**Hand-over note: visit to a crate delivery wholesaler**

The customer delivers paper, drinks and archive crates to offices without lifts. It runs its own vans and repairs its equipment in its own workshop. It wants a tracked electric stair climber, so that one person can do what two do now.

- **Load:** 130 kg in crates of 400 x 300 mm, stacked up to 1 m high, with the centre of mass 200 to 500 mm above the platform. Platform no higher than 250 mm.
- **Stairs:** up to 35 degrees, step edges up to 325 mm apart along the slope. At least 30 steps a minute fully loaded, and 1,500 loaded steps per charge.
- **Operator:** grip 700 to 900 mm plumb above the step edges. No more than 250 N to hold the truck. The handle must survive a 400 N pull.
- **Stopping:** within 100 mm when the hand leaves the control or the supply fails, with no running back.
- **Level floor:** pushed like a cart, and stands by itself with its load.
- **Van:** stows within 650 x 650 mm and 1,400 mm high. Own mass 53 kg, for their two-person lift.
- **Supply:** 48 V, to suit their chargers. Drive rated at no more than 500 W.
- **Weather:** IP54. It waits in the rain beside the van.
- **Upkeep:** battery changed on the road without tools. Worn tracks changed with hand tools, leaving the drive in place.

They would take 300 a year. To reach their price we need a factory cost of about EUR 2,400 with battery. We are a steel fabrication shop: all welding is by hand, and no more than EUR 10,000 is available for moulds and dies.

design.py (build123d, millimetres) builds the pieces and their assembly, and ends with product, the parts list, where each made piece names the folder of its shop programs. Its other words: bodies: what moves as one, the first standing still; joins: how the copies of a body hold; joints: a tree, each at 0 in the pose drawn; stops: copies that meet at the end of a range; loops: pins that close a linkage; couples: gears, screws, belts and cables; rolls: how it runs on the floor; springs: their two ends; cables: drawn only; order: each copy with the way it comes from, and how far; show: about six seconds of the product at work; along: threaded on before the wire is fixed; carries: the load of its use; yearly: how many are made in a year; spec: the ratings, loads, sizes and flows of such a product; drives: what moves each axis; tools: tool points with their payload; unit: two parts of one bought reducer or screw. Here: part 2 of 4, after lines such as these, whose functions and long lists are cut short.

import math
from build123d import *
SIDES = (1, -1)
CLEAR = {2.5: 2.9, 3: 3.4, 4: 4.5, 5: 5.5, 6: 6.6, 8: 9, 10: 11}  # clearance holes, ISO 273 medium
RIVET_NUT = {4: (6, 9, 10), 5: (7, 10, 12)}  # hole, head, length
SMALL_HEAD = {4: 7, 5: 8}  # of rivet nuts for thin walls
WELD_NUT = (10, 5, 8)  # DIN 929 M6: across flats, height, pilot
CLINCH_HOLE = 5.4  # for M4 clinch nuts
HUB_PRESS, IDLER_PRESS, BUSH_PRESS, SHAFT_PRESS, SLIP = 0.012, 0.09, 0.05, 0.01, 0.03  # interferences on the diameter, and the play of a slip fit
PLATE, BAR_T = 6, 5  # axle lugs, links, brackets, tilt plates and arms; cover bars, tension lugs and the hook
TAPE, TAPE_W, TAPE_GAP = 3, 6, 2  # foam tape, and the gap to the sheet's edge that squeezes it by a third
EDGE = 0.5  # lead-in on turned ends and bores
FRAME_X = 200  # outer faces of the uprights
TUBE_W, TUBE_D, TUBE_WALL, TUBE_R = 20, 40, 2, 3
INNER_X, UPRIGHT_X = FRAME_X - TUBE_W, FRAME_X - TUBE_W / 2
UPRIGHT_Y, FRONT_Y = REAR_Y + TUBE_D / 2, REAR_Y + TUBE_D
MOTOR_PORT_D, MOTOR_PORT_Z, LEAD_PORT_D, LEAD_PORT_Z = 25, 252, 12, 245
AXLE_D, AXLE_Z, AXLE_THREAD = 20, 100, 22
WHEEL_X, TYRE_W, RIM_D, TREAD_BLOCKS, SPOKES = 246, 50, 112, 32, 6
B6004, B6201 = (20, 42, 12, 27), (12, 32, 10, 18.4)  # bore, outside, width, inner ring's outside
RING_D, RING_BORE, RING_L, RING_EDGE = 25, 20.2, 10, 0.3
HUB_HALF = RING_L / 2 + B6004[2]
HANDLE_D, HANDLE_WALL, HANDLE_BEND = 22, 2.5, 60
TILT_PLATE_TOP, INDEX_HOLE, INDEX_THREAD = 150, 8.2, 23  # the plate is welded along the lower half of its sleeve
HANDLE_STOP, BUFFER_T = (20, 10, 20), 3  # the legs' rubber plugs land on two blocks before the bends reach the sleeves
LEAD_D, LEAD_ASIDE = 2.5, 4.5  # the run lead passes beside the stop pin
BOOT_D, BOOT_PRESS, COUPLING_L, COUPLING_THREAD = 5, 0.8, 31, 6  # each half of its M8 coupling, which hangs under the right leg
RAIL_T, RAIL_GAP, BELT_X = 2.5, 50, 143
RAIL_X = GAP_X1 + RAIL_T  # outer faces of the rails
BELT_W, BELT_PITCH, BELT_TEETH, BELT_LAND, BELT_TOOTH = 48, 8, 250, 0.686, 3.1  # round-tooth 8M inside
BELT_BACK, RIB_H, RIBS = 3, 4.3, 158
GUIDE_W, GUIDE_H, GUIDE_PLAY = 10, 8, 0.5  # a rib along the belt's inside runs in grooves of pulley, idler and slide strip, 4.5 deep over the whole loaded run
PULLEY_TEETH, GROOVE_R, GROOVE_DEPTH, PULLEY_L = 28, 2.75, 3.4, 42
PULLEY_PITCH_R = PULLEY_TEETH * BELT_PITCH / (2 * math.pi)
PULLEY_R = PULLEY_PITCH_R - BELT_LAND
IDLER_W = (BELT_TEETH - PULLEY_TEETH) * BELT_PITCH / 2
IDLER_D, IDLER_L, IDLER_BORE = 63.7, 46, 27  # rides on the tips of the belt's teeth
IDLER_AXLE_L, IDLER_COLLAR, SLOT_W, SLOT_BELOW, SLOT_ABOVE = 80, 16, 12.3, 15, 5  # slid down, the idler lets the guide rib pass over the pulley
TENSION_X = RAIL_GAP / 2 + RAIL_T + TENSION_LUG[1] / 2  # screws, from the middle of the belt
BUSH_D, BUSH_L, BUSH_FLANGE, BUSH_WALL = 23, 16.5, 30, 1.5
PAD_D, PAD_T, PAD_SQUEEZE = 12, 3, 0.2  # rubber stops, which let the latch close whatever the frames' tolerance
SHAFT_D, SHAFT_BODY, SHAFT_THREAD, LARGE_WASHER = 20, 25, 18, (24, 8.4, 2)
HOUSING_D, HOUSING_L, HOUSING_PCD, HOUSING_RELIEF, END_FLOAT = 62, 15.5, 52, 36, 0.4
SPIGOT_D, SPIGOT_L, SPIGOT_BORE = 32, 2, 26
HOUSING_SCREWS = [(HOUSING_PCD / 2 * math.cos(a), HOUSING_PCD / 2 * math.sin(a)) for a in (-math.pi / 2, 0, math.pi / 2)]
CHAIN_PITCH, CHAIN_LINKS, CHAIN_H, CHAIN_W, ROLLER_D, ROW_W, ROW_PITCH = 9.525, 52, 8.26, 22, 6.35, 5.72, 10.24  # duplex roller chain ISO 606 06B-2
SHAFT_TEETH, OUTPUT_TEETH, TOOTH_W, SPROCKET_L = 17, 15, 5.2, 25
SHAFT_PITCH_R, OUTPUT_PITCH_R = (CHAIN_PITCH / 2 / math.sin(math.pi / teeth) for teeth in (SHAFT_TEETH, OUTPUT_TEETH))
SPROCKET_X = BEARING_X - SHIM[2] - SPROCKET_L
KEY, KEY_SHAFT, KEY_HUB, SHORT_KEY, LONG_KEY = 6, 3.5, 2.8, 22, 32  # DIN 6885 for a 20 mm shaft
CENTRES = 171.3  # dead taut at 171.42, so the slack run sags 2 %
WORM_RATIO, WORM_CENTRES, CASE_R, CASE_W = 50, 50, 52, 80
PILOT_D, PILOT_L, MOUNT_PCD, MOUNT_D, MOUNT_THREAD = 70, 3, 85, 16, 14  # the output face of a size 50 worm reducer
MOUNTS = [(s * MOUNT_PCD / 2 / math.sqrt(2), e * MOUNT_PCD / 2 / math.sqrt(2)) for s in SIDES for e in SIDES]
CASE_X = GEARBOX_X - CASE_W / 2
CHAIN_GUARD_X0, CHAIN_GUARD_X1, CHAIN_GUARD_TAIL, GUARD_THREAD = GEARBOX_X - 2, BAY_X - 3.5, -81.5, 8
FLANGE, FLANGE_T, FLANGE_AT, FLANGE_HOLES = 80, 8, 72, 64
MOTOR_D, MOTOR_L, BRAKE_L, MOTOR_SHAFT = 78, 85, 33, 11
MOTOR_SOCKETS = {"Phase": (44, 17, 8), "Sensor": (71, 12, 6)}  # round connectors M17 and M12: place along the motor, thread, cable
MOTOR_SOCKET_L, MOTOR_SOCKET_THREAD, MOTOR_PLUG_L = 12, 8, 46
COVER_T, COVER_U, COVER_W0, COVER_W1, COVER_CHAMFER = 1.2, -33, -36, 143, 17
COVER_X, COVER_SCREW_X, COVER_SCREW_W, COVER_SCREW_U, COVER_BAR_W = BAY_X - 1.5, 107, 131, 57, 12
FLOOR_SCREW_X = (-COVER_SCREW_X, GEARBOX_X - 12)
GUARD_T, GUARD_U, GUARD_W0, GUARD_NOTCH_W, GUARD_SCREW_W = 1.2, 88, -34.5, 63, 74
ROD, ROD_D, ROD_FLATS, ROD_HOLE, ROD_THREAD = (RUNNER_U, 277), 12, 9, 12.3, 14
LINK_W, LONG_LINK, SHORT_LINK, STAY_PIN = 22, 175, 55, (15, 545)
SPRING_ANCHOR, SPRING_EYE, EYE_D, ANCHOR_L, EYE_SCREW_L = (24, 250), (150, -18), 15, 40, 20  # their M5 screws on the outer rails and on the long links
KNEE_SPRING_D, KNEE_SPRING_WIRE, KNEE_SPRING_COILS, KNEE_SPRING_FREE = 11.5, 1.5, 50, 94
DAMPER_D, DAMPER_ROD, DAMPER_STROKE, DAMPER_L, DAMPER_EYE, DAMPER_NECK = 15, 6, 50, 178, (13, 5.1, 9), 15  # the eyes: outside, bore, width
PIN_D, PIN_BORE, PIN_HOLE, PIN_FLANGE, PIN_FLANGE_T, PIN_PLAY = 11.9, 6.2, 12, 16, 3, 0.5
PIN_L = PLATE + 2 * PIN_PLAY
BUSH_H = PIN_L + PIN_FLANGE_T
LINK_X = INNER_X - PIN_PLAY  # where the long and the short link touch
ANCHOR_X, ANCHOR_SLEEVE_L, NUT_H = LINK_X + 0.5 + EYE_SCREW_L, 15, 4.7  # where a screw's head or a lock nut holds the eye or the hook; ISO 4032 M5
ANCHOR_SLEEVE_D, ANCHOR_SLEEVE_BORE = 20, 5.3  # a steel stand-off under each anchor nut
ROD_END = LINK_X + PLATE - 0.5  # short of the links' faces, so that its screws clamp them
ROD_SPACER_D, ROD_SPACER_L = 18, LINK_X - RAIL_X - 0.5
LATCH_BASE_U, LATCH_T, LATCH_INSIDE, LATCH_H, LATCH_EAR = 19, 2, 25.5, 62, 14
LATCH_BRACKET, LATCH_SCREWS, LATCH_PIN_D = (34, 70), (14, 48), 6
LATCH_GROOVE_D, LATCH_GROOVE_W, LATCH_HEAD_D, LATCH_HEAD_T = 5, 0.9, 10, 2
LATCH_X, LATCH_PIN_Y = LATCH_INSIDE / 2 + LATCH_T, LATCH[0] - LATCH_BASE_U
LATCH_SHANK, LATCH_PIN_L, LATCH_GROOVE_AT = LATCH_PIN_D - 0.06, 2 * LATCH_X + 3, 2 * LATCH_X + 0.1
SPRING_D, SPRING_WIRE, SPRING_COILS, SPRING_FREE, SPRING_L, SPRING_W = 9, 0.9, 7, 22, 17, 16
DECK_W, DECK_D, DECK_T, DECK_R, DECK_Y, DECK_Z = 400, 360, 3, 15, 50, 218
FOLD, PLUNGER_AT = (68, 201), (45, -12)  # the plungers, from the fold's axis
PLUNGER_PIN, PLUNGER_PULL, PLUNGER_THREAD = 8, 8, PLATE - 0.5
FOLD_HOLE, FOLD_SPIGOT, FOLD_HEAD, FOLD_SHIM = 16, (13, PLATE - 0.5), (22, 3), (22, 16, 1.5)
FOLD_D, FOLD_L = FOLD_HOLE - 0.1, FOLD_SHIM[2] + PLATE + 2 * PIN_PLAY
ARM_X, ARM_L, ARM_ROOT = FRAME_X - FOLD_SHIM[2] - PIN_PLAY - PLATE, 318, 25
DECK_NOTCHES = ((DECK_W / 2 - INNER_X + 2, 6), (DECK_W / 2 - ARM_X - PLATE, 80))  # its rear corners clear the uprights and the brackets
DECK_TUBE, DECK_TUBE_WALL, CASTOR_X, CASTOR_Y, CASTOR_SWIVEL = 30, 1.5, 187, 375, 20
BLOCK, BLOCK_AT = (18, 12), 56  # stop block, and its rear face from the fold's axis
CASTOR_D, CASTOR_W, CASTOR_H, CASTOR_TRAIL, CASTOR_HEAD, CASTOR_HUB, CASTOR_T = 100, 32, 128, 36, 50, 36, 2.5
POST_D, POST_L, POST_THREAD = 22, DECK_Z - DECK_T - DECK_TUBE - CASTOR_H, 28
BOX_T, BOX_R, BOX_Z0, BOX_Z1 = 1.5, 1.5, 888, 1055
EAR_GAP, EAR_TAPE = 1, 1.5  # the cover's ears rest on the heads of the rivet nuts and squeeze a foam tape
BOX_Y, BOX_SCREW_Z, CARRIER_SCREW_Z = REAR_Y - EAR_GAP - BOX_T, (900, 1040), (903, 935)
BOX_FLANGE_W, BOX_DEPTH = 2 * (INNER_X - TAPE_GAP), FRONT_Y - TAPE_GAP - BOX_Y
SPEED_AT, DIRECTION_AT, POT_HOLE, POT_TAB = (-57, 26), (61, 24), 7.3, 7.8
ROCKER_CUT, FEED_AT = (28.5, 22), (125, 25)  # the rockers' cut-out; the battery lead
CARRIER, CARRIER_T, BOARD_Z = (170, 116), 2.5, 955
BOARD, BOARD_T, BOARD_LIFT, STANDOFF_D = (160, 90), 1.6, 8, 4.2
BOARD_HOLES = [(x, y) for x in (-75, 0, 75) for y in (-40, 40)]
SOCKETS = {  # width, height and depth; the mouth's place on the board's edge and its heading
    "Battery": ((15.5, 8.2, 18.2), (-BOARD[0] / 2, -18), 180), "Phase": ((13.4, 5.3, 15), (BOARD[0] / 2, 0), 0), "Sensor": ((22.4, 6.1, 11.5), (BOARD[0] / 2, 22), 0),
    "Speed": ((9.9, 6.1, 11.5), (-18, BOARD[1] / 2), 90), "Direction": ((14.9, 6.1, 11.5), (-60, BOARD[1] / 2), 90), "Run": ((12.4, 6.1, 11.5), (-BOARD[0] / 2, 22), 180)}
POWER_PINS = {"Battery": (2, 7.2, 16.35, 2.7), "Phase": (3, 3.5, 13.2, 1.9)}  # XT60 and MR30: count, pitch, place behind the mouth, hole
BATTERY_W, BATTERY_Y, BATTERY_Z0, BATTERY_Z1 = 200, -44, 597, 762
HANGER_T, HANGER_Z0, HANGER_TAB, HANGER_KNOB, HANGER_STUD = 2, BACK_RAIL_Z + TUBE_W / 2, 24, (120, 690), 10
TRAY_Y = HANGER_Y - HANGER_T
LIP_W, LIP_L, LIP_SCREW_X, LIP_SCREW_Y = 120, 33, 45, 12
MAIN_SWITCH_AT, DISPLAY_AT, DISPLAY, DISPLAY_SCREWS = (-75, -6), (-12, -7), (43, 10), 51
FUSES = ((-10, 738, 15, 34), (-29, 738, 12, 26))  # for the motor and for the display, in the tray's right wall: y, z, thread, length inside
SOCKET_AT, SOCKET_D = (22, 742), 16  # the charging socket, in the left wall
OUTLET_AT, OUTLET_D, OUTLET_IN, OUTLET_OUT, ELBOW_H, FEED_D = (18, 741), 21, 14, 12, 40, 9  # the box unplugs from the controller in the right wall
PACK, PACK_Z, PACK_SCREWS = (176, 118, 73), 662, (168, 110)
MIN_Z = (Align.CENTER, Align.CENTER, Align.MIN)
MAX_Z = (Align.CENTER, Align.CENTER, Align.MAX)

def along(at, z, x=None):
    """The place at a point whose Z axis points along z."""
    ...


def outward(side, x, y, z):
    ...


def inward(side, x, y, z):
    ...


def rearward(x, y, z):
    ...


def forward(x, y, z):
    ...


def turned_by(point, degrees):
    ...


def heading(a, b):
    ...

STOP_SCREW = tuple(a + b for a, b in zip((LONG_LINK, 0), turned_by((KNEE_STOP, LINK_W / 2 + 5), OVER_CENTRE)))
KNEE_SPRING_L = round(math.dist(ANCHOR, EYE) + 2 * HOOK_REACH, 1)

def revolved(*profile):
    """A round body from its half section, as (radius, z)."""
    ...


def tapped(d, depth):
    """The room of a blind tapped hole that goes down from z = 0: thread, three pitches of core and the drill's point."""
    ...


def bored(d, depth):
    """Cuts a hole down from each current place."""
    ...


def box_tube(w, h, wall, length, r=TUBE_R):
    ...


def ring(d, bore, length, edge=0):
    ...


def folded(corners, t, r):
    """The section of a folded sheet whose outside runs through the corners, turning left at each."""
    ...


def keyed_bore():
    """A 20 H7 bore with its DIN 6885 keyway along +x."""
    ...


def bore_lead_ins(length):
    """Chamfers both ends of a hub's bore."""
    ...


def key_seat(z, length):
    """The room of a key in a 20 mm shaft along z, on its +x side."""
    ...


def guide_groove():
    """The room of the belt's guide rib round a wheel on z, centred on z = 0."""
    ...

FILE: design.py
def make_pulley():
    with BuildPart() as pulley:
        with BuildSketch():
            Circle(PULLEY_R)
            with PolarLocations(PULLEY_R - GROOVE_DEPTH + GROOVE_R, PULLEY_TEETH):  # 8M grooves
                Circle(GROOVE_R, mode=Mode.SUBTRACT)
                Rectangle(GROOVE_R, 2 * GROOVE_R, align=(Align.MIN, Align.CENTER), mode=Mode.SUBTRACT)
            add(keyed_bore(), mode=Mode.SUBTRACT)
        extrude(amount=PULLEY_L)
        bore_lead_ins(PULLEY_L)
        with Locations((0, 0, PULLEY_L / 2)):
            add(guide_groove(), mode=Mode.SUBTRACT)
    return pulley.part


def make_bearing_housing():
    with BuildPart() as housing:
        seat, width = (B6004[1] + SLIP) / 2, B6004[2] + END_FLOAT  # the shaft floats, so the welded rails can't preload its bearings
        add(revolved((seat + EDGE, 0), (HOUSING_D / 2 - EDGE, 0), (HOUSING_D / 2, EDGE), (HOUSING_D / 2, HOUSING_L), (SPIGOT_D / 2, HOUSING_L),
                     (SPIGOT_D / 2, HOUSING_L + SPIGOT_L), (SPIGOT_BORE / 2, HOUSING_L + SPIGOT_L), (SPIGOT_BORE / 2, width + EDGE),
                     (HOUSING_RELIEF / 2, width + EDGE), (HOUSING_RELIEF / 2, width), (seat, width), (seat, EDGE)))
        with Locations(*HOUSING_SCREWS):
            Hole(5 / 2)  # M5
    return housing.part


def make_idler():
    with BuildPart() as idler:
        Cylinder(IDLER_D / 2, IDLER_L)
        with Locations(*[along((0, 0, s * IDLER_L / 2), (0, 0, s)) for s in SIDES]):
            CounterBoreHole(IDLER_BORE / 2, (B6201[1] - IDLER_PRESS) / 2, B6201[2])
        chamfer(idler.edges().filter_by(GeomType.CIRCLE).filter_by(lambda e: abs(e.center().Z) > IDLER_L / 2 - 1), EDGE)
        add(guide_groove(), mode=Mode.SUBTRACT)
    return idler.part


def make_idler_axle():
    with BuildPart() as axle:
        Cylinder((B6201[0] - SLIP) / 2, IDLER_AXLE_L)
        chamfer(axle.edges().filter_by(GeomType.CIRCLE), EDGE)
        Cylinder(IDLER_COLLAR / 2, IDLER_L - 2 * B6201[2])
        with Locations(*[forward(0, B6201[0] / 2, s * TENSION_X) for s in SIDES]):
            bored(5, B6201[0])  # M5
    return axle.part


COVER_SECTION = [(GUARD_U, COVER_W1), (COVER_U, COVER_W1), (COVER_U, COVER_W0 + COVER_CHAMFER), (COVER_U + COVER_CHAMFER, COVER_W0), (GUARD_U, COVER_W0)]


def make_drive_cover():
    with BuildPart() as cover:
        extrude(Plane.YZ * folded(COVER_SECTION, COVER_T, COVER_T), amount=COVER_X, both=True)
        with Locations(*[rearward(s * COVER_SCREW_X, COVER_U, COVER_SCREW_W) for s in SIDES], *[along((x, COVER_SCREW_U, COVER_W0), (0, 0, -1)) for x in FLOOR_SCREW_X]):
            bored(CLEAR[4], COVER_T)
    return cover.part


def make_gear_guard():
    """Closes the front of the drive housing, and is notched for the chain's guard."""
    with BuildPart() as guard:
        with BuildSketch() as outline:
            with Locations((0, GUARD_W0)):
                Rectangle(2 * COVER_X, COVER_W1 - COVER_T - GUARD_W0, align=(Align.CENTER, Align.MIN))
            with Locations((CHAIN_GUARD_X0 - 1, GUARD_NOTCH_W)):
                Rectangle(COVER_X, COVER_X, align=(Align.MIN, Align.MAX), mode=Mode.SUBTRACT)
            fillet(outline.vertices(), 2)
            with Locations(*[(s * COVER_SCREW_X, GUARD_SCREW_W) for s in SIDES]):
                Circle(CLEAR[4] / 2, mode=Mode.SUBTRACT)
        extrude(amount=GUARD_T)
    return guard.part


# ---------------------------------------------------------------- struts and latch

def make_long_link():
    with BuildPart() as link:
        with BuildSketch():
            with Locations((LONG_LINK / 2, 0)):
                SlotCenterToCenter(LONG_LINK, LINK_W)
            with Locations(((LONG_LINK + STOP_SCREW[0]) / 2, STOP_SCREW[1] / 2)):  # the toe that carries the stop screw
                SlotCenterToCenter(math.dist((LONG_LINK, 0), STOP_SCREW), LINK_W, rotation=heading((LONG_LINK, 0), STOP_SCREW))
            with Locations((SPRING_EYE[0], SPRING_EYE[1] / 2)):  # the ear for the spring's screw
                SlotCenterToCenter(-SPRING_EYE[1], EYE_D, rotation=90)
            for at, d in (((LONG_LINK, 0), PIN_HOLE), (STOP_SCREW, 6), (SPRING_EYE, 5)):  # reamed, M6, M5
                with Locations(at):
                    Circle(d / 2, mode=Mode.SUBTRACT)
            with BuildSketch(mode=Mode.SUBTRACT):  # on the cross rod's two flats
                Circle((ROD_D + 0.1) / 2)
                Rectangle(ROD_FLATS + 0.1, LINK_W, mode=Mode.INTERSECT)
        extrude(amount=PLATE)
    return link.part


def make_short_link():
    with BuildPart() as link:
        with BuildSketch():
            with Locations((SHORT_LINK / 2, 0)):
                SlotCenterToCenter(SHORT_LINK, LINK_W)
            Circle(PIN_HOLE / 2, mode=Mode.SUBTRACT)
            with Locations((SHORT_LINK, 0)):
                Circle(6 / 2, mode=Mode.SUBTRACT)  # M6
        extrude(amount=PLATE)
    return link.part


def make_cross_rod():
    with BuildPart() as rod:
        Cylinder(ROD_D / 2, 2 * ROD_END)
        with Locations(*[(e * (ROD_FLATS + ROD_D) / 2, 0, s * (LINK_X + PLATE)) for s in SIDES for e in SIDES]):
            Box(ROD_D, ROD_D, 2 * PLATE, mode=Mode.SUBTRACT)
        with Locations(*[along((0, 0, s * ROD_END), (0, 0, s)) for s in SIDES]):
            add(tapped(6, ROD_THREAD), mode=Mode.SUBTRACT)
    return rod.part


def make_knee_spring():
    """Its length ends in the middle of the hooks' wire, which hang on two anchor screws; the coils are drawn as a tube and the hooks as rings"""
    r, hook = (KNEE_SPRING_D - KNEE_SPRING_WIRE) / 2, KNEE_SPRING_D - 2 * KNEE_SPRING_WIRE
    with BuildPart() as spring:
        with Locations((0, 0, hook)):
            add(ring(KNEE_SPRING_D, hook, KNEE_SPRING_L - 2 * hook))
        with Locations(*[forward(0, 0, z) for z in (r, KNEE_SPRING_L - r)]):
            Torus(r, KNEE_SPRING_WIRE / 2)
        Cylinder(KNEE_SPRING_D, KNEE_SPRING_L, align=MIN_Z, mode=Mode.INTERSECT)
    return spring.part


def make_rod_spacer():
    return ring(ROD_SPACER_D, ROD_HOLE, ROD_SPACER_L, RING_EDGE)


def make_anchor_sleeve():
    """The anchor nut clamps it on the outer rail, so that it props the screw up to the damper's eye or the spring's hook"""
    with BuildPart() as sleeve:
        Cylinder(ANCHOR_SLEEVE_D / 2, ANCHOR_SLEEVE_L, align=MIN_Z)
        chamfer(sleeve.edges().filter_by(GeomType.CIRCLE), RING_EDGE)
        Hole(ANCHOR_SLEEVE_BORE / 2)
    return sleeve.part


def make_pivot_bush():
    """Clamped by an M6 screw; a link turns on it."""
    return revolved((PIN_BORE / 2, 0), (PIN_D / 2 - RING_EDGE, 0), (PIN_D / 2, RING_EDGE), (PIN_D / 2, PIN_L), (PIN_FLANGE / 2, PIN_L), (PIN_FLANGE / 2, BUSH_H), (PIN_BORE / 2, BUSH_H))


def make_latch_bracket():
    with BuildPart() as bracket:
        with BuildSketch() as outline:
            with Locations((RAIL_X - UPRIGHT_X, 0)):
                Rectangle(*LATCH_BRACKET, align=(Align.MIN, Align.CENTER))
            fillet(outline.vertices().group_by(Axis.X)[-1], 3)
            with GridLocations(*LATCH_SCREWS, 2, 2):
                Circle(CLEAR[4] / 2, mode=Mode.SUBTRACT)
        extrude(amount=RAIL_T)
    return bracket.part


def make_latch_body():
    with BuildPart() as body:
        ears = [(-LATCH_X, LATCH_PIN_Y), (-LATCH_X, 0), (LATCH_X, 0), (LATCH_X, LATCH_PIN_Y)]
        extrude(folded(ears, LATCH_T, LATCH_T), amount=LATCH_EAR / 2, both=True)
        with Locations(*[inward(s, LATCH_X, LATCH_PIN_Y, 0) for s in SIDES]):
            Cylinder(LATCH_EAR / 2, LATCH_T, align=MIN_Z)
            Hole(LATCH_PIN_D / 2)
        with BuildSketch(Plane.XZ):
            RectangleRounded(LATCH_INSIDE - 2 * LATCH_T, LATCH_H, 2)
            with GridLocations(*LATCH_SCREWS, 2, 2):
                Circle(CLEAR[4] / 2, mode=Mode.SUBTRACT)
            with Locations((0, SPRING_W)):  # seats the spring
                Circle((SPRING_D + 0.6) / 2, mode=Mode.SUBTRACT)
        extrude(amount=-LATCH_T)
    return body.part


def make_latch_hook():
    """Barb to the front, spring tang above, and below a heel that rests on the body and a tail for the thumb."""
    heel, seat = LATCH_T - LATCH_PIN_Y, SPRING_L - LATCH_PIN_Y
    barb = [(7, 0.76), (19.35, 0.76), (19.35, -4), (21, -4), (28.5, 4), (26, 9), (12, 10)]
    arm = [(11, 21), (seat, 21), (seat, SPRING_W + 1.8), (0, SPRING_W + 1.8), (0, SPRING_W - 1.8), (seat, SPRING_W - 1.8), (seat, 9), (-6, 6)]
    tail = [(-7, -4), (heel, -10), (heel, -16), (-6, -22), (-6, -48), (0, -48), (2, -20), (7, -4)]
    with BuildPart() as hook:
        with BuildSketch() as outline:
            Polygon(*barb, *arm, *tail, align=None)
            fillet(outline.vertices().group_by(Axis.Y)[0], 2.5)
            Circle(LATCH_PIN_D / 2, mode=Mode.SUBTRACT)
        extrude(amount=BAR_T)
    return hook.part


def make_latch_pin():
    r, groove = LATCH_SHANK / 2, -LATCH_GROOVE_AT
    return revolved((0, LATCH_HEAD_T), (LATCH_HEAD_D / 2, LATCH_HEAD_T), (LATCH_HEAD_D / 2, 0), (r, 0), (r, groove), (LATCH_GROOVE_D / 2, groove),
                    (LATCH_GROOVE_D / 2, groove - LATCH_GROOVE_W), (r, groove - LATCH_GROOVE_W), (r, EDGE - LATCH_PIN_L), (r - EDGE, -LATCH_PIN_L), (0, -LATCH_PIN_L))


def make_latch_spring():
    return ring(SPRING_D, SPRING_D - 2 * SPRING_WIRE, SPRING_L)


# ---------------------------------------------------------------- platform

def make_deck():
    with BuildPart() as deck:
        with BuildSketch() as outline:
            Rectangle(DECK_W, DECK_D, align=(Align.CENTER, Align.MIN))
            fillet(outline.vertices().group_by(Axis.Y)[-1], DECK_R)
            with GridLocations(DECK_W, 0, 2, 1):
                for width, depth in DECK_NOTCHES:
                    Rectangle(2 * width, 2 * depth, mode=Mode.SUBTRACT)
        extrude(amount=DECK_T)
    return deck.part


def make_deck_arm():
    """Its root rests on the stop block; folded up, its tail meets the same block and the plunger finds the second hole."""
    top = DECK_Z - DECK_T - FOLD[1]
    low = top - DECK_TUBE
    with BuildPart() as arm:
        with BuildSketch() as outline:
            Polygon((-12, top), (-18, -14), (-37, -42), (-37, -BLOCK_AT), (-5, -BLOCK_AT), (36, -ARM_ROOT), (80, -ARM_ROOT), (120, low), (ARM_L, low), (ARM_L, top), align=None)
            fillet(outline.vertices(), 2)
            Circle(FOLD_HOLE / 2, mode=Mode.SUBTRACT)
            with Locations(PLUNGER_AT, turned_by(PLUNGER_AT, -90)):
                Circle((PLUNGER_PIN + 0.8) / 2, mode=Mode.SUBTRACT)
        extrude(amount=PLATE)
    return arm.part


def make_deck_tube():
    return box_tube(DECK_TUBE, DECK_TUBE, DECK_TUBE_WALL, 2 * ARM_X)


def make_deck_rib():
    return box_tube(TUBE_D, TUBE_W, DECK_TUBE_WALL, 2 * ARM_X)


def make_fold_pin():
    """Its shoulder lies on z = 0, where an M6 screw draws it against the bracket; the spigot carries the load"""
    r, spigot, reach, head = FOLD_D / 2, (FOLD_SPIGOT[0] - SLIP) / 2, FOLD_SPIGOT[1], -FOLD_L - FOLD_HEAD[1]
    with BuildPart() as pin:
        add(revolved((0, head), (FOLD_HEAD[0] / 2 - EDGE, head), (FOLD_HEAD[0] / 2, head + EDGE), (FOLD_HEAD[0] / 2, -FOLD_L), (r, -FOLD_L), (r, -RING_EDGE), (r - RING_EDGE, 0),
                     (spigot, 0), (spigot, reach - EDGE), (spigot - EDGE, reach), (0, reach)))
        Hole(6 / 2)  # M6
    return pin.part


def make_castor_post():
    with BuildPart() as post:
        Cylinder(POST_D / 2, POST_L, align=MAX_Z)
        chamfer(post.edges().sort_by(Axis.Z)[-1], EDGE)
        add(tapped(12, POST_THREAD), mode=Mode.SUBTRACT)
    return post.part


# ---------------------------------------------------------------- control box and battery box

BOX_H, BATTERY_H, BATTERY_D = BOX_Z1 - BOX_Z0, BATTERY_Z1 - BATTERY_Z0, TRAY_Y - BATTERY_Y


def make_control_cover():
    """Its origin lies in the middle of the lower rear edge."""
    on_top = lambda at: (at[0], at[1] - BOX_Y, BOX_H)
    with BuildPart() as cover:
        extrude(Plane.YZ * folded([(BOX_DEPTH, BOX_H), (0, BOX_H), (0, 0), (BOX_DEPTH, 0)], BOX_T, BOX_R), amount=BOX_FLANGE_W / 2, both=True)
        fillet(cover.edges().filter_by(Axis.Z).group_by(Axis.Y)[-1], TAPE - TAPE_GAP)  # so that the corners don't cut the foam tape
        with Locations((0, 0, BOX_H / 2)):  # ears behind the uprights
            Box(2 * FRAME_X, BOX_T, BOX_H - 2 * (BOX_R + BOX_T), align=(Align.CENTER, Align.MIN, Align.CENTER))
        with Locations(*[rearward(s * UPRIGHT_X, 0, z - BOX_Z0) for s in SIDES for z in BOX_SCREW_Z], *[rearward(0, 0, z - BOX_Z0) for z in CARRIER_SCREW_Z]):
            bored(CLEAR[4], BOX_T)
        with Locations(on_top(SPEED_AT)):
            bored(POT_HOLE, BOX_T)
            with Locations((POT_TAB, 0)):
                bored(3, BOX_T)
        with Locations(on_top(DIRECTION_AT)):
            Box(*reversed(ROCKER_CUT), BOX_T, align=MAX_Z, mode=Mode.SUBTRACT)
        with Locations((FEED_AT[0], FEED_AT[1] - BOX_Y, BOX_T)):
            bored(LEAD_PORT_D, BOX_T)
    return cover.part


def make_board_carrier():
    """Seen from the board's side: its x runs to the left."""
    with BuildPart() as carrier:
        with BuildSketch():
            RectangleRounded(*CARRIER, 4)
            with Locations(*[(0, z - BOARD_Z) for z in CARRIER_SCREW_Z]):
                Circle(CLINCH_HOLE / 2, mode=Mode.SUBTRACT)
            with Locations(*BOARD_HOLES):
                Circle(STANDOFF_D / 2, mode=Mode.SUBTRACT)  # clinch standoffs M3
        extrude(amount=CARRIER_T)
    return carrier.part


def make_controller_board():
    with BuildPart() as board:
        with BuildSketch():
            Rectangle(*BOARD)
            with Locations(*BOARD_HOLES):
                Circle(3.2 / 2, mode=Mode.SUBTRACT)
            for name, (count, pitch, behind, d) in POWER_PINS.items():
                with Locations(Pos(*SOCKETS[name][1]) * Rot(0, 0, SOCKETS[name][2]) * Pos(-behind, 0)), GridLocations(0, pitch, 1, count):
                    Circle(d / 2, mode=Mode.SUBTRACT)
        extrude(amount=BOARD_T)
    return board.part


def make_battery_cover():
    """Its origin lies in the middle of the lower rear edge."""
    on_top = lambda at: (at[0], at[1] - BATTERY_Y, BATTERY_H)
    with BuildPart() as cover:
        reach = BATTERY_D - TAPE_GAP
        extrude(Plane.YZ * folded([(reach, BATTERY_H), (0, BATTERY_H), (0, 0), (reach, 0)], BOX_T, BOX_R), amount=BATTERY_W / 2, both=True)
        with Locations(*[(s * LIP_SCREW_X, LIP_SCREW_Y - BATTERY_Y, z) for s in SIDES for z in (BOX_T, BATTERY_H)]):
            bored(CLEAR[4], BOX_T)
        with Locations(on_top(MAIN_SWITCH_AT)):
            Box(*reversed(ROCKER_CUT), BOX_T, align=MAX_Z, mode=Mode.SUBTRACT)
        with Locations(on_top(DISPLAY_AT)):
            Box(DISPLAY[0] + 0.5, DISPLAY[1] + 0.5, BOX_T, align=MAX_Z, mode=Mode.SUBTRACT)
            with GridLocations(DISPLAY_SCREWS, 0, 2, 1):
                bored(CLEAR[2.5], BOX_T)
    return cover.part


TRAY_X, TRAY_Z, TRAY_D = BATTERY_W / 2 - 0.5, BATTERY_H / 2 - BOX_T, BATTERY_D - BOX_T - TAPE_GAP
BATTERY_Z = (BATTERY_Z0 + BATTERY_Z1) / 2


def make_battery_tray():
    """Back, two side walls and two lips for the cover's screws; its origin lies in the middle of the back."""
    bend = BOX_R + BOX_T
    with BuildPart() as tray:
        extrude(folded([(TRAY_X, -TRAY_D), (TRAY_X, 0), (-TRAY_X, 0), (-TRAY_X, -TRAY_D)], BOX_T, BOX_R), amount=TRAY_Z - bend, both=True)
        extrude(Plane.YZ * folded([(-LIP_L, -TRAY_Z), (0, -TRAY_Z), (0, TRAY_Z), (-LIP_L, TRAY_Z)], BOX_T, BOX_R), amount=LIP_W / 2, both=True)
        with Locations(*[outward(s, TRAY_X, -(TRAY_D + bend + 2) / 2, 0) for s in SIDES]):  # the walls reach into the cover's foam tape
            Box(TRAY_D - bend - 2, 2 * (TRAY_Z - TAPE_GAP), BOX_T, align=MAX_Z)
        fillet(tray.edges().filter_by(Axis.X).group_by(Axis.Y)[0], TAPE - TAPE_GAP)  # so that the corners don't cut it
        with Locations(*[(s * LIP_SCREW_X, LIP_SCREW_Y - TRAY_Y, z) for s in SIDES for z in (BOX_T - TRAY_Z, TRAY_Z)]):
            bored(CLINCH_HOLE, BOX_T)
        with Locations(forward(0, 0, PACK_Z - BATTERY_Z)), GridLocations(*PACK_SCREWS, 2, 2):
            bored(CLEAR[4], BOX_T)
        for side, y, z, d in (*[(1, *fuse[:3]) for fuse in FUSES], (1, *OUTLET_AT, OUTLET_D), (-1, *SOCKET_AT, SOCKET_D)):
            with Locations(outward(side, TRAY_X, y - TRAY_Y, z - BATTERY_Z)):
                bored(d + 0.2, BOX_T)
    return tray.part


def make_battery_hanger():
    """The back of the battery box, with a slotted tab for each knob; its origin lies in the middle of its foot"""
    x, z = HANGER_KNOB[0], HANGER_KNOB[1] - HANGER_Z0
    with BuildPart() as hanger:
        with BuildSketch() as outline:
            Rectangle(BATTERY_W, BATTERY_Z1 - BOX_T + TAPE_W + 1 - HANGER_Z0, align=(Align.CENTER, Align.MIN))
            with Locations((0, z)):
                Rectangle(2 * x + HANGER_TAB, HANGER_TAB)
            fillet(outline.vertices(), 2)
            with Locations(*[(s * x, z - HANGER_TAB / 2 + 1) for s in SIDES]):
                SlotCenterToCenter(HANGER_TAB, CLEAR[6] + 1, rotation=90, mode=Mode.SUBTRACT)
            with Locations((0, PACK_Z - HANGER_Z0)), GridLocations(*PACK_SCREWS, 2, 2):
                Circle(CLEAR[4] / 2, mode=Mode.SUBTRACT)
        extrude(amount=HANGER_T)
    return hanger.part


# ---------------------------------------------------------------- bought: fasteners and bearings

CAP_HEAD = {4: (7, 3), 5: (8.5, 4), 6: (10, 5), 8: (13, 6)}  # ISO 4762: head, key
BUTTON_HEAD = {4: (7.6, 2.5), 5: (9.5, 3), 6: (10.5, 4)}  # ISO 7380: head, key
HEX_HEAD = {5: (8, 3.5), 8: (13, 5.3), 10: (16, 6.4)}  # ISO 4017, threaded up to the head: across flats, height
LOCK_NUT = {4: (7, 3.2, 5), 5: (8, 4.7, 6.2), 6: (10, 5.2, 7)}  # ISO 10511: across flats, hexagon's height, height


def hexagon(across_flats, z, height, mode=Mode.ADD):
    """Adds or cuts a hexagon from z upward."""
    with BuildSketch(Plane.XY.offset(z)) as outline:
        RegularPolygon(across_flats / 2, 6, major_radius=False)
    extrude(outline.sketch, amount=height, mode=mode)


def shank(d, length):
    return [(0, -length), (0.4 * d, -length), (d / 2, 0.1 * d - length), (d / 2, 0)]


def make_cap_screw(d, length):
    head, key = CAP_HEAD[d]
    with BuildPart() as screw:
        add(revolved(*shank(d, length), (head / 2, 0), (head / 2, 0.9 * d), (head / 2 - 0.1 * d, d), (0, d)))
        hexagon(key, 0.45 * d, d, Mode.SUBTRACT)
    return screw.part


def make_button_screw(d, length):
    head, key = BUTTON_HEAD[d]
    with BuildPart() as screw:
        with BuildSketch(Plane.XZ):
            with BuildLine():
                Polyline((0.4 * d, 0.55 * d), (0, 0.55 * d), *shank(d, length), (head / 2, 0), (head / 2, 0.08 * d))
                RadiusArc((0.4 * d, 0.55 * d), (head / 2, 0.08 * d), 0.7 * head)
            make_face()
        revolve(axis=Axis.Z)
        hexagon(key, 0.15 * d, d, Mode.SUBTRACT)
    return screw.part


def make_countersunk_screw(d, length):
    with BuildPart() as screw:
        add(revolved(*shank(d, length)[:-1], (d / 2, -0.62 * d), (1.12 * d, 0), (0, 0)))
        hexagon(0.625 * d, -0.44 * d, d, Mode.SUBTRACT)
    return screw.part


def make_pan_screw(d, length, head):
    with BuildPart() as screw:
        add(revolved(*shank(d, length), (head / 2, 0), (head / 2, 0.8 * d), (0, 0.8 * d)))
        fillet(screw.edges().sort_by(Axis.Z)[-1], 0.4 * d)
        with Locations((0, 0, 0.8 * d)), PolarLocations(0, 2, angular_range=180):
            Box(head / 2, 0.2 * d, 0.8 * d, mode=Mode.SUBTRACT)  # cross recess
    return screw.part


def make_hex_nut(d, flats, height):
    with BuildPart() as nut:
        hexagon(flats, 0, height)
        Hole(d / 2)
    return nut.part


def make_hex_screw(d, length):
    flats, height = HEX_HEAD[d]
    with BuildPart() as bolt:
        add(revolved(*shank(d, length), (0, 0)))
        hexagon(flats, 0, height)
        add(revolved((0, -length), (d, -length), (d, 0.75 * height), (flats / 2, height), (0, height)), mode=Mode.INTERSECT)
    return bolt.part


def make_lock_nut(d):
    flats, body, height = LOCK_NUT[d]
    with BuildPart() as nut:
        hexagon(flats, 0, body)
        Cylinder(0.47 * flats, height, align=MIN_Z)
        fillet(nut.edges().sort_by(Axis.Z)[-1], 0.1 * d)
        Hole(d / 2)
    return nut.part

def make_clinch_nut():
    return revolved((2, -0.9), (CLINCH_HOLE / 2, -0.9), (CLINCH_HOLE / 2, 0), (3.95, 0), (3.95, 2), (2, 2))


def make_weld_nut():
    flats, height, pilot = WELD_NUT
    with BuildPart() as nut:
        hexagon(flats, 0, height)
        Cylinder(pilot / 2, 0.8, align=MAX_Z)
        Hole(6 / 2)
    return nut.part


def make_rivet_nut(d, raised=0, small=False):
    """Countersunk, or with a flat head raised so much; drawn before its neck is folded"""
    hole, head, length = RIVET_NUT[d]
    head = SMALL_HEAD[d] if small else head
    neck, thread_start = d / 2 + 0.35, 0.5 + d - length
    under_head = [(head / 2, 0), (hole / 2, 0)] if raised else [(hole / 2, (hole - head) / 2)]
    return revolved((neck, raised), (head / 2, raised), *under_head, (hole / 2, 0.4 - length), (hole / 2 - 0.4, -length), (d / 2, -length), (d / 2, thread_start), (neck, thread_start))


def make_stop_pad():
    return revolved((0, 0), (PAD_D / 2, 0), (PAD_D / 2 - 1, -PAD_T), (0, -PAD_T))


def make_e_clip():
    with BuildPart() as clip:
        add(ring(11, LATCH_GROOVE_D, 0.7))
        Box(11, 4.1, 2, align=(Align.MIN, Align.CENTER, Align.CENTER), mode=Mode.SUBTRACT)
    return clip.part


def make_key(length):
    with BuildPart() as key:
        with BuildSketch():
            SlotOverall(length, KEY)
        extrude(amount=KEY)
    return key.part


def make_inner_ring(size):
    return ring(size[3], size[0], size[2])


def make_outer_ring(size):
    """The outer ring with its seals."""
    with BuildPart() as outer:
        add(ring(size[1], size[3] + 0.6, size[2]))
        with Locations(along((0, 0, 0), (0, 0, -1)), (0, 0, size[2])):
            bored(size[1] - 6, 0.4)
    return outer.part


def make_flanged_bush():
    bore, r, low = AXLE_D / 2 + SLIP, (BUSH_D + BUSH_PRESS) / 2, BUSH_WALL - BUSH_L
    return revolved((bore, low), (r - 0.2, low), (r, low + 0.6), (r, 0), (BUSH_FLANGE / 2, 0), (BUSH_FLANGE / 2, BUSH_WALL), (bore + 0.8, BUSH_WALL), (bore, BUSH_WALL - 0.8))


def make_grommet(hole, panel, *cables):
    """Its skin is pierced for each cable, given as place and diameter."""
    r, bore, skin = hole / 2, 0.39 * hole, 0.4
    half = [(0, skin), (bore, skin), (bore, panel / 2 + 2), (r + 1.5, panel / 2 + 2), (r + 2, panel / 2 + 1.2), (r + 2, panel / 2), (r, panel / 2)]
    with BuildPart() as grommet:
        add(revolved(*[(x, z - panel / 2) for x, z in half], *[(x, -z - panel / 2) for x, z in reversed(half)]))
        for x, d in cables:
            with Locations((x, 0)):
                Hole(d / 2)
    return grommet.part


def make_cable_tie(length, width):
    """Drawn tight round a bundle of this size, its tail cut off; behind a grommet it takes the pull."""
    with BuildPart() as tie:
        with BuildSketch():
            RectangleRounded(length + 2, width + 2, width / 2 + 0.9)
            with Locations((-length / 2, 0)):
                Rectangle(4, 4, align=(Align.MAX, Align.CENTER))
            RectangleRounded(length, width, width / 2 - 0.1, mode=Mode.SUBTRACT)
        extrude(amount=2.5)
    return tie.part


def make_tube_plug():
    with BuildPart() as plug:
        with BuildSketch():
            RectangleRounded(TUBE_W, TUBE_D, TUBE_R)
        extrude(amount=3)
        fillet(plug.faces().sort_by(Axis.Z)[-1].edges(), 1)
        add(box_tube(TUBE_W - 2 * TUBE_WALL, TUBE_D - 2 * TUBE_WALL, 0.9, -12, TUBE_R - TUBE_WALL))
    return plug.part


def make_handle_plug():
    with BuildPart() as plug:
        r, bore = HANDLE_D / 2, HANDLE_D / 2 - HANDLE_WALL
        add(revolved((0, -BUFFER_T), (r - 1, -BUFFER_T), (r, 1 - BUFFER_T), (r, 0), (bore, 0), (bore, 2), (bore + 0.25, 2.5), (bore, 4), (bore + 0.25, 4.5), (bore - 0.5, 7),
                     (bore - 1.2, 7), (bore - 1.2, 0), (0, 0)))
        with Locations((LEAD_ASIDE, 0)):  # pierced, and grips the boot of the run lead's socket
            Hole((BOOT_D - BOOT_PRESS) / 2)
    return plug.part


def make_handle_socket():
    """Moulded onto the run switch's lead; its mouth lies on z = 0."""
    return revolved((0, COUPLING_THREAD), (4, COUPLING_THREAD), (4, 0), (5.5, 0), (5.5, 7), (4.5, 8), (4.5, 19), (BOOT_D / 2, COUPLING_L),
                    (BOOT_D / 2, COUPLING_L + BUFFER_T), (0, COUPLING_L + BUFFER_T))


def make_lead_plug():
    """Moulded onto the spiral lead."""
    return revolved((0, COUPLING_THREAD - 0.5), (4, COUPLING_THREAD - 0.5), (4, 0), (5, 0), (5, -4), (4.5, -5), (4.5, -18), (BOOT_D / 2, -COUPLING_L), (0, -COUPLING_L))


def make_flange_seal():
    """Along one upright, the back plate and the other upright; its origin lies in the middle of the back plate."""
    reach = FRONT_Y - BOX_Y - BOX_T
    with BuildPart() as seal:
        with BuildSketch():
            Rectangle(2 * INNER_X, reach, align=(Align.CENTER, Align.MAX))
            with Locations((0, -TAPE)):
                Rectangle(2 * (INNER_X - TAPE), reach, align=(Align.CENTER, Align.MAX), mode=Mode.SUBTRACT)
        extrude(amount=TAPE_W / 2, both=True)
    return seal.part


def make_ear_seal():
    """On an upright's rear face, and pressed into its rounded corners."""
    with BuildPart() as seal:
        with BuildSketch():
            with Locations((0, -EAR_TAPE)):
                Rectangle(TUBE_W, EAR_TAPE + TUBE_R, align=(Align.CENTER, Align.MIN))
            RectangleRounded(TUBE_W, TUBE_D, TUBE_R, align=(Align.CENTER, Align.MIN), mode=Mode.SUBTRACT)
        extrude(amount=BOX_H)
        with Locations(*[rearward(0, -EAR_TAPE, z - BOX_Z0) for z in BOX_SCREW_Z]):
            bored(RIVET_NUT[4][1], EAR_TAPE)
    return seal.part


def make_end_seal():
    """Inside each end of the battery cover; its origin lies in the middle of the cover's back."""
    reach = BATTERY_D - BOX_T - TAPE
    with BuildPart() as seal:
        with BuildSketch() as section:
            Rectangle(reach, 2 * TRAY_Z, align=(Align.MIN, Align.CENTER))
            fillet(section.vertices().group_by(Axis.X)[0], BOX_R)
            with Locations((TAPE, 0)):
                Rectangle(reach, 2 * (TRAY_Z - TAPE), align=(Align.MIN, Align.CENTER), mode=Mode.SUBTRACT)
        extrude(amount=TAPE_W)
    return seal.part


def make_back_seal():
    with BuildPart() as seal:
        Box(BATTERY_W, TAPE, TAPE_W, align=(Align.CENTER, Align.MAX, Align.MIN))
    return seal.part


def make_seam(radius, length, beyond=0):
    """Sealer, struck off flush in the wedge between a plate and a rounded corner on z, and filling the corner's place so far beyond its ends"""
    with BuildPart() as seam:
        Box(radius, radius, length + 2 * beyond, align=(Align.MIN, Align.MIN, Align.CENTER))
        Cylinder(radius, length, mode=Mode.SUBTRACT)
    return seam.part


# ---------------------------------------------------------------- bought: belts, chain, wheels and castors

def belt_point(s, h):
    """The point s along the belt's pitch line, up the front run from the pulley, and h outside it."""
    wrap, r = math.pi * PULLEY_PITCH_R, PULLEY_PITCH_R + h
    lap, s = divmod(s, IDLER_W + wrap)
    u, w = (r, s) if s < IDLER_W else (r * math.cos((s - IDLER_W) / PULLEY_PITCH_R), IDLER_W + r * math.sin((s - IDLER_W) / PULLEY_PITCH_R))
    return (-u, IDLER_W - w) if lap % 2 else (u, w)


def make_belt():
    """The guide rib is drawn without the notches that let it bend"""
    rib = BELT_TEETH * BELT_PITCH / RIBS
    tread = [(-0.3 * rib, BELT_BACK), (-0.13 * rib, BELT_BACK + RIB_H), (0.13 * rib, BELT_BACK + RIB_H), (0.3 * rib, BELT_BACK)]
    tooth = [(-2.6, 0.1 - BELT_LAND), (-1.2, -BELT_LAND - BELT_TOOTH), (1.2, -BELT_LAND - BELT_TOOTH), (2.6, 0.1 - BELT_LAND)]
    with BuildPart() as belt:
        outside = Wire.make_polygon([(*belt_point(k * rib + s, h), -BELT_W / 2) for k in range(RIBS) for s, h in tread])
        inside = Wire.make_polygon([(*belt_point(k * BELT_PITCH + s, h), -BELT_W / 2) for k in range(BELT_TEETH) for s, h in tooth])
        extrude(Face(outside, [inside]), amount=BELT_W, dir=(0, 0, 1), clean=False)
        with BuildSketch():
            with Locations((0, IDLER_W / 2)):
                SlotCenterToCenter(IDLER_W, 2 * PULLEY_PITCH_R + BELT_BACK, rotation=90)
                SlotCenterToCenter(IDLER_W, 2 * (PULLEY_R - GUIDE_H), rotation=90, mode=Mode.SUBTRACT)
        extrude(amount=GUIDE_W / 2, both=True, clean=False)
    return belt.part


def make_sprocket(teeth, pitch_r, hub, gap):
    """Duplex, with its hub toward +z and a tooth gap so many degrees from its keyway; the flanks are drawn straight"""
    seat = ROLLER_D / 2 + 0.1
    with BuildPart() as sprocket:
        with BuildSketch(Plane.XY, Plane.XY.offset(ROW_PITCH)):
            Circle(pitch_r + 1.8)
            with PolarLocations(pitch_r, teeth, start_angle=gap):
                Circle(seat, mode=Mode.SUBTRACT)
                Polygon(turned_by((seat, 0), 120), (3, 1.7 * seat), (3, -1.7 * seat), turned_by((seat, 0), -120), align=None, mode=Mode.SUBTRACT)
        extrude(amount=TOOTH_W)
        Cylinder(hub / 2, SPROCKET_L, align=MIN_Z)
        extrude(keyed_bore(), amount=SPROCKET_L, mode=Mode.SUBTRACT)
        bore_lead_ins(SPROCKET_L)
    return sprocket.part


CHAIN_SLANT = math.degrees(math.asin((SHAFT_PITCH_R - OUTPUT_PITCH_R) / CENTRES))
CHAIN_RUN, OUTPUT_WRAP = CENTRES * math.cos(math.radians(CHAIN_SLANT)) / CHAIN_PITCH, OUTPUT_TEETH * (0.5 - CHAIN_SLANT / 180)  # in pitches


def chain_pin(k):
    """The place of pin k, counted clockwise from where the upper run leaves the drive shaft's sprocket; the reducer's output lies on +x."""
    if k < CHAIN_RUN:
        return turned_by((k * CHAIN_PITCH, SHAFT_PITCH_R), -CHAIN_SLANT)
    if k < CHAIN_RUN + OUTPUT_WRAP:
        x, y = turned_by((0, OUTPUT_PITCH_R), -CHAIN_SLANT - (k - CHAIN_RUN) * 360 / OUTPUT_TEETH)
        return CENTRES + x, y
    if k < 2 * CHAIN_RUN + OUTPUT_WRAP:
        return turned_by(((2 * CHAIN_RUN + OUTPUT_WRAP - k) * CHAIN_PITCH, -SHAFT_PITCH_R), CHAIN_SLANT)
    return turned_by((0, SHAFT_PITCH_R), (CHAIN_LINKS - k) * 360 / SHAFT_TEETH - CHAIN_SLANT)


def make_chain():
    """Its plates are drawn as three unbroken bands"""
    pins = [chain_pin(k) for k in range(CHAIN_LINKS)]
    with BuildPart() as chain:
        with BuildSketch():
            for r, mode in ((CHAIN_H / 2, Mode.ADD), (-CHAIN_H / 2, Mode.SUBTRACT)):
                with Locations((CENTRES, 0)):
                    Circle(OUTPUT_PITCH_R + r, mode=mode)
                Circle(SHAFT_PITCH_R + r, mode=mode)
                Polygon(*[turned_by((x, s * (SHAFT_PITCH_R + r)), -s * CHAIN_SLANT) for x, s in ((0, -1), (CHAIN_RUN * CHAIN_PITCH, -1), (CHAIN_RUN * CHAIN_PITCH, 1), (0, 1))], align=None, mode=mode)
        extrude(amount=CHAIN_W / 2, both=True)
        with Locations(*[(0, 0, s * ROW_PITCH / 2) for s in SIDES]):
            Box(3 * CENTRES, CENTRES, ROW_W, mode=Mode.SUBTRACT)
        with Locations(*pins):
            Cylinder(ROLLER_D / 2, ROW_PITCH + ROW_W)
    return chain.part


def make_tyre():
    r, half, rim = AXLE_Z, TYRE_W / 2, RIM_D / 2
    shoulder = (r - 9, half - 5.5)
    with BuildPart() as notch:
        with BuildSketch(Plane.XZ):
            SlotArc(Edge.make_three_point_arc((r - 19, half - 0.5), shoulder, (r - 2, 10)), 3.4)
        extrude(amount=0.9, both=True)
    with BuildPart() as tyre:
        with BuildSketch(Plane.XZ):
            with BuildLine():
                for s in SIDES:
                    Spline((rim, s * (half - 5)), (r - 27, s * half), (shoulder[0], s * shoulder[1]), (r, 0), tangents=((1, s * 0.6), (0, -s)))
                Line((rim, half - 5), (rim, 5 - half))
            make_face()
            with Locations((r, -3), (r, 3), (r - 1.4, -9), (r - 1.4, 9)):  # grooves round the tread
                Rectangle(4, 1.6, mode=Mode.SUBTRACT)
        revolve(axis=Axis.Z)
        with Locations(Rot(0, 0, 0), Rot(180, 0, 180 / TREAD_BLOCKS)), PolarLocations(0, TREAD_BLOCKS):  # notches across both shoulders
            add(notch.part, mode=Mode.SUBTRACT)
    return tyre.part


def make_hub():
    rim, lip, boss, seat = RIM_D / 2, TYRE_W / 2 - 4, B6004[1] / 2 + 4, (B6004[1] - HUB_PRESS) / 2
    half = [(rim, lip), (rim - 4, lip), (rim - 7, 2), (boss + 1, 2), (boss, HUB_HALF), (seat, HUB_HALF), (seat, RING_L / 2), (seat - 3, RING_L / 2)]
    with BuildPart() as hub:
        add(revolved(*half, *[(r, -z) for r, z in reversed(half)]))
        with PolarLocations((rim + boss) / 2 - 1, SPOKES):
            Box(rim - boss - 1, 6, 2 * HUB_HALF - 4)
    return hub.part


def make_castor_head():
    with BuildPart() as head:
        Cylinder(CASTOR_HEAD / 2, 5, align=MAX_Z)
        fillet(head.edges().sort_by(Axis.Z)[-1], 2.5)
        add(revolved((0, 25), (5, 25), (6, 24), (6, -7.9), (8.5, -7.9), (8.5, -9.9), (0, -9.9)))  # M12 stem and king pin
    return head.part


CASTOR_AXLE = (CASTOR_TRAIL, 0, CASTOR_D / 2 - CASTOR_H)


def make_castor_fork():
    top, across = -5.2, CASTOR_HUB + 2 * CASTOR_T
    with BuildPart() as fork:
        with BuildSketch(Plane.XY.offset(top)):
            Circle(CASTOR_HEAD / 2)
            Rectangle(CASTOR_HEAD - 10, across, align=(Align.MIN, Align.CENTER))
        extrude(amount=-CASTOR_T)
        for s in SIDES:
            with BuildSketch(Plane.XZ.offset(s * (CASTOR_HUB + CASTOR_T) / 2)) as leg:
                Polygon((-14, top), (CASTOR_TRAIL - 8, CASTOR_AXLE[2] - 12), (CASTOR_TRAIL + 12, CASTOR_AXLE[2] - 12), (CASTOR_HEAD - 10, top), align=None)
                fillet(leg.vertices().group_by(Axis.Y)[0], 8)
            extrude(amount=CASTOR_T / 2, both=True)
        with Locations(rearward(*CASTOR_AXLE)):
            Cylinder(4, across)
        with Locations(*[along((CASTOR_TRAIL, s * across / 2, CASTOR_AXLE[2]), (0, s, 0)) for s in SIDES]):
            Cylinder(6.5, 4, align=MIN_Z)
        bored(12.2, 10)
    return fork.part


def make_castor_pedal():
    """The brake pedal, released."""
    with BuildPart() as pedal:
        with BuildSketch(Plane.XZ):
            Polygon((20, -7.7), (20, -12), (56, -20), (76, -34), (92, -34), (92, -29), (78, -29), (58, -12), (CASTOR_HEAD - 10, -7.7), align=None)
        extrude(amount=CASTOR_HUB / 2 - 3, both=True)
    return pedal.part


def make_castor_wheel():
    with BuildPart() as wheel:
        Cylinder(CASTOR_D / 2, CASTOR_W)
        fillet(wheel.edges().filter_by(GeomType.CIRCLE), 8)
        with Locations(*[along((0, 0, s * CASTOR_W / 2), (0, 0, s)) for s in SIDES]):
            bored(0.74 * CASTOR_D, CASTOR_W / 4)
        Cylinder(9, CASTOR_HUB - 0.4)
        Hole(8.2 / 2)
    return wheel.part


# ---------------------------------------------------------------- bought: worm reducer and brake motor

WORM_AXIS = along((0, WORM_CENTRES, 0), (1, 0, 0), (0, 0, -1))
OUTPUT_SEAT = SPROCKET_X - CASE_X


def make_reducer_case():
    """Die-cast case with its bearings and lip seals: the output lies along z, the worm along x."""
    with BuildPart() as case:
        Cylinder(CASE_R, CASE_W - 24)
        fillet(case.edges().filter_by(GeomType.CIRCLE), 4)
        Cylinder(MOUNT_PCD / 2 - 2, CASE_W)
        Cylinder(PILOT_D / 2, CASE_W + 2 * PILOT_L)
        with Locations(WORM_AXIS):
            add(revolved((0, -46), (20, -46), (22, -44), (22, 46), (28, FLANGE_AT - FLANGE_T), (0, FLANGE_AT - FLANGE_T)))
        with BuildSketch(Plane(WORM_AXIS).offset(FLANGE_AT)):
            RectangleRounded(FLANGE, FLANGE, 8)
        extrude(amount=-FLANGE_T)
        with Locations(*[(*at, CASE_W / 2) for at in MOUNTS]):
            Cylinder(MOUNT_D / 2, CASE_W, align=MAX_Z)
            bored(8, MOUNT_THREAD)  # M8
        Cylinder(CASE_R - 5, 36, mode=Mode.SUBTRACT)  # the wheel's chamber
        with Locations((0, 0, CASE_W / 2 + PILOT_L)):
            bored(25.1, CASE_W)
        with Locations(WORM_AXIS):
            add(revolved((0, -42), (7.55, -42), (7.55, -27), (15, -27), (15, 36), (10.05, 36), (10.05, FLANGE_AT - 3), (25, FLANGE_AT - 3), (25, FLANGE_AT), (0, FLANGE_AT)), mode=Mode.SUBTRACT)
            with Locations((0, 0, FLANGE_AT)), GridLocations(FLANGE_HOLES, FLANGE_HOLES, 2, 2):
                bored(5, FLANGE_T)  # M5
    return case.part


def motor_shaft_end():
    with BuildSketch() as end:
        Circle(MOTOR_SHAFT / 2)
        with Locations((MOTOR_SHAFT / 2 - 1.5, 0)):
            Rectangle(MOTOR_SHAFT, MOTOR_SHAFT, align=(Align.MIN, Align.CENTER), mode=Mode.SUBTRACT)
    return end.sketch


def make_worm():
    with BuildPart() as worm:
        thread = [(r, z + dz) for z in range(-20, 20, 5) for r, dz in ((9, 0.5), (11, 1.8), (11, 3.2), (9, 4.5))]
        add(revolved((0, -41.8), (7.5, -41.8), (7.5, -26.8), (9, -26.8), *thread, (9, 32), (14, 32), (14, 35.8), (10, 35.8), (10, FLANGE_AT - 4), (0, FLANGE_AT - 4)))
        extrude(Plane.XY.offset(FLANGE_AT) * motor_shaft_end(), amount=-25, mode=Mode.SUBTRACT)
    return worm.part


def make_worm_wheel():
    """The bronze wheel on its output shaft."""
    end, back = OUTPUT_SEAT + SPROCKET_L - 0.5, PILOT_L + 0.2 - CASE_W / 2
    with BuildPart() as wheel:
        add(revolved((0, back), (12.5, back), (12.5, -17.8), (20, -17.8), (20, -9), (38.8, -9), (38.8, 9), (20, 9), (20, 17.8), (12.5, 17.8),
                     (12.5, OUTPUT_SEAT), (SHAFT_D / 2, OUTPUT_SEAT), (SHAFT_D / 2, end - 1), (SHAFT_D / 2 - 1, end), (0, end)))
        add(key_seat(OUTPUT_SEAT + SPROCKET_L / 2, SHORT_KEY), mode=Mode.SUBTRACT)
        with Locations((0, 0, end)):
            add(tapped(8, SHAFT_THREAD), mode=Mode.SUBTRACT)
    return wheel.part


def make_motor_case():
    """Flange, shell, end shields with their bearings, two sockets and brake hood; the shaft points to -z."""
    r, end = MOTOR_D / 2, MOTOR_L + BRAKE_L
    with BuildPart() as case:
        with BuildSketch():
            RectangleRounded(FLANGE, FLANGE, 8)
            with GridLocations(FLANGE_HOLES, FLANGE_HOLES, 2, 2):
                Circle(CLEAR[5] / 2, mode=Mode.SUBTRACT)
        extrude(amount=FLANGE_T)
        add(revolved((0, -2.5), (25, -2.5), (25, 0), (r, 0), (r, MOTOR_L - 1), (r - 1, MOTOR_L), (r, MOTOR_L + 1), (r, end - 3), (r - 3, end), (0, end)))
        for z, d, _ in MOTOR_SOCKETS.values():
            with Locations(along((r, 0, z), (1, 0, 0))):
                shoulder = MOTOR_SOCKET_L - MOTOR_SOCKET_THREAD
                add(revolved((0, -3), (d / 2 + 2, -3), (d / 2 + 2, shoulder - 1), (d / 2, shoulder - 1), (d / 2, MOTOR_SOCKET_L), (0, MOTOR_SOCKET_L)))
        add(revolved((0, -2.5), (6.05, -2.5), (6.05, 12), (r - 4, 12), (r - 4, MOTOR_L - 9), (6.05, MOTOR_L - 9), (6.05, MOTOR_L), (r - 2, MOTOR_L), (r - 2, end - 3), (0, end - 3)), mode=Mode.SUBTRACT)
    return case.part


def make_motor_plug(name):
    """Keyed, with a coupling nut; its socket's end lies on z = 0."""
    _, d, cable = MOTOR_SOCKETS[name]
    return revolved((0, 0), (d / 2, 0), (d / 2, -MOTOR_SOCKET_THREAD), (d / 2 + 2, -MOTOR_SOCKET_THREAD), (d / 2 + 2, 6), (d / 2 + 1, 7), (d / 2 + 1, MOTOR_PLUG_L - 14),
                    (cable / 2 + 1, MOTOR_PLUG_L), (0, MOTOR_PLUG_L))


def make_motor_stator():
    with BuildPart() as stator:
        with BuildSketch(Plane.XY.offset(20)):
            Circle(MOTOR_D / 2 - 4)
            Circle(20, mode=Mode.SUBTRACT)
            with PolarLocations(24, 12):
                Rectangle(10, 2, mode=Mode.SUBTRACT)
        extrude(amount=42)
        with Locations((0, 0, 14), (0, 0, 62)):  # end windings
            add(ring(MOTOR_D - 14, 44, 6))
    return stator.part


def make_hall_board():
    with BuildPart() as board:
        add(ring(MOTOR_D - 8, 24, 1.6))
        with PolarLocations(16, 3):
            Box(3, 4, 5, align=MAX_Z)
    return board.part


def make_motor_rotor():
    """Shaft, magnets and brake disc."""
    with BuildPart() as rotor:
        add(revolved((0, -2.5), (6, -2.5), (6, 12.2), (8, 12.2), (8, 20), (19.5, 20), (19.5, 66), (8, 66), (8, MOTOR_L - 9.2), (6, MOTOR_L - 9.2), (6, MOTOR_L + 0.1),
                     (27, MOTOR_L + 0.1), (27, MOTOR_L + 5), (6, MOTOR_L + 5), (6, MOTOR_L + 12), (0, MOTOR_L + 12)))
        extrude(motor_shaft_end(), amount=-23)
    return rotor.part


def make_motor_brake():
    """Armature and coil body of the spring-applied brake, on three sleeves."""
    with BuildPart() as brake:
        add(revolved((8, 5.1), (35, 5.1), (35, 8.5), (33, 8.5), (33, 9), (35, 9), (35, BRAKE_L - 5), (8, BRAKE_L - 5)))
        with PolarLocations(31, 3):
            Cylinder(3, 6, align=MIN_Z)
    return brake.part


# ---------------------------------------------------------------- bought: knobs, switches and battery

def make_star_knob(stud):
    with BuildPart() as knob:
        with BuildSketch(Plane.XY.offset(10)) as star:
            Circle(16)
            with PolarLocations(18, 7):
                Circle(4.8, mode=Mode.SUBTRACT)
            fillet(star.vertices(), 1.9)
        extrude(amount=11)
        chamfer(knob.faces().sort_by(Axis.Z)[-1].edges(), 1)
        Cylinder(6, 10, align=MIN_Z)
        add(revolved(*shank(6, stud), (0, 0)))
    return knob.part


def make_plunger_body():
    """With its lock nut, which sets its depth."""
    with BuildPart() as body:
        add(revolved((0, -PLUNGER_THREAD), (6, -PLUNGER_THREAD), (6, 24), (5, 25), (0, 25)))
        hexagon(17, 0, 6)
        Hole((PLUNGER_PIN + 0.1) / 2)
    return body.part


def make_plunger_pin():
    """With its pull ring."""
    r, tip = PLUNGER_PIN / 2, -PLUNGER_THREAD - PLUNGER_PULL
    with BuildPart() as pin:
        add(revolved((0, tip), (r - 1, tip), (r, tip + 1), (r, 25), (5, 25), (5, 34), (0, 34)))
        with Locations(forward(0, 0, 44)):
            Torus(13.5, 1)
    return pin.part


def make_index_body():
    """With its lock nut, which sets its depth."""
    with BuildPart() as body:
        add(revolved((0, -INDEX_THREAD), (6, -INDEX_THREAD), (6, 14), (0, 14)))
        hexagon(17, 0, 6)
        hexagon(14, 7, 5)
        Hole((PLUNGER_PIN + 0.1) / 2)
    return body.part


def make_index_pin():
    """With its knob."""
    r, tip = PLUNGER_PIN / 2, -INDEX_THREAD - PLUNGER_PULL
    return revolved((0, tip), (r - 0.5, tip), (r, tip + 0.5), (r, 14), (7, 14), (7, 23), (12.5, 27), (12.5, 31), (10, 33), (0, 33))


def damper_end():
    """An eye about y, with its neck along z."""
    outside, bore, width = DAMPER_EYE
    with BuildPart() as end:
        Cylinder(width / 2 - 0.5, DAMPER_NECK, align=MIN_Z)
        with Locations(forward(0, 0, 0)):
            Cylinder(outside / 2, width)
            Cylinder(bore / 2, width, mode=Mode.SUBTRACT)
    return end.part


def make_damper_tube():
    r, reach = DAMPER_D / 2, DAMPER_L - DAMPER_STROKE - DAMPER_NECK - 2
    with BuildPart() as tube:
        add(damper_end())
        add(revolved((0, DAMPER_NECK), (r - 2, DAMPER_NECK), (r, DAMPER_NECK + 2), (r, reach - 1), (r - 1, reach), (0, reach)))
        with Locations((0, 0, reach)):
            bored(DAMPER_ROD + 0.1, reach - DAMPER_NECK - 5)
    return tube.part


def make_damper_rod():
    with BuildPart() as rod:
        add(damper_end())
        with Locations((0, 0, DAMPER_NECK)):
            Cylinder(DAMPER_ROD / 2, DAMPER_STROKE + 30, align=MIN_Z)
    return rod.part
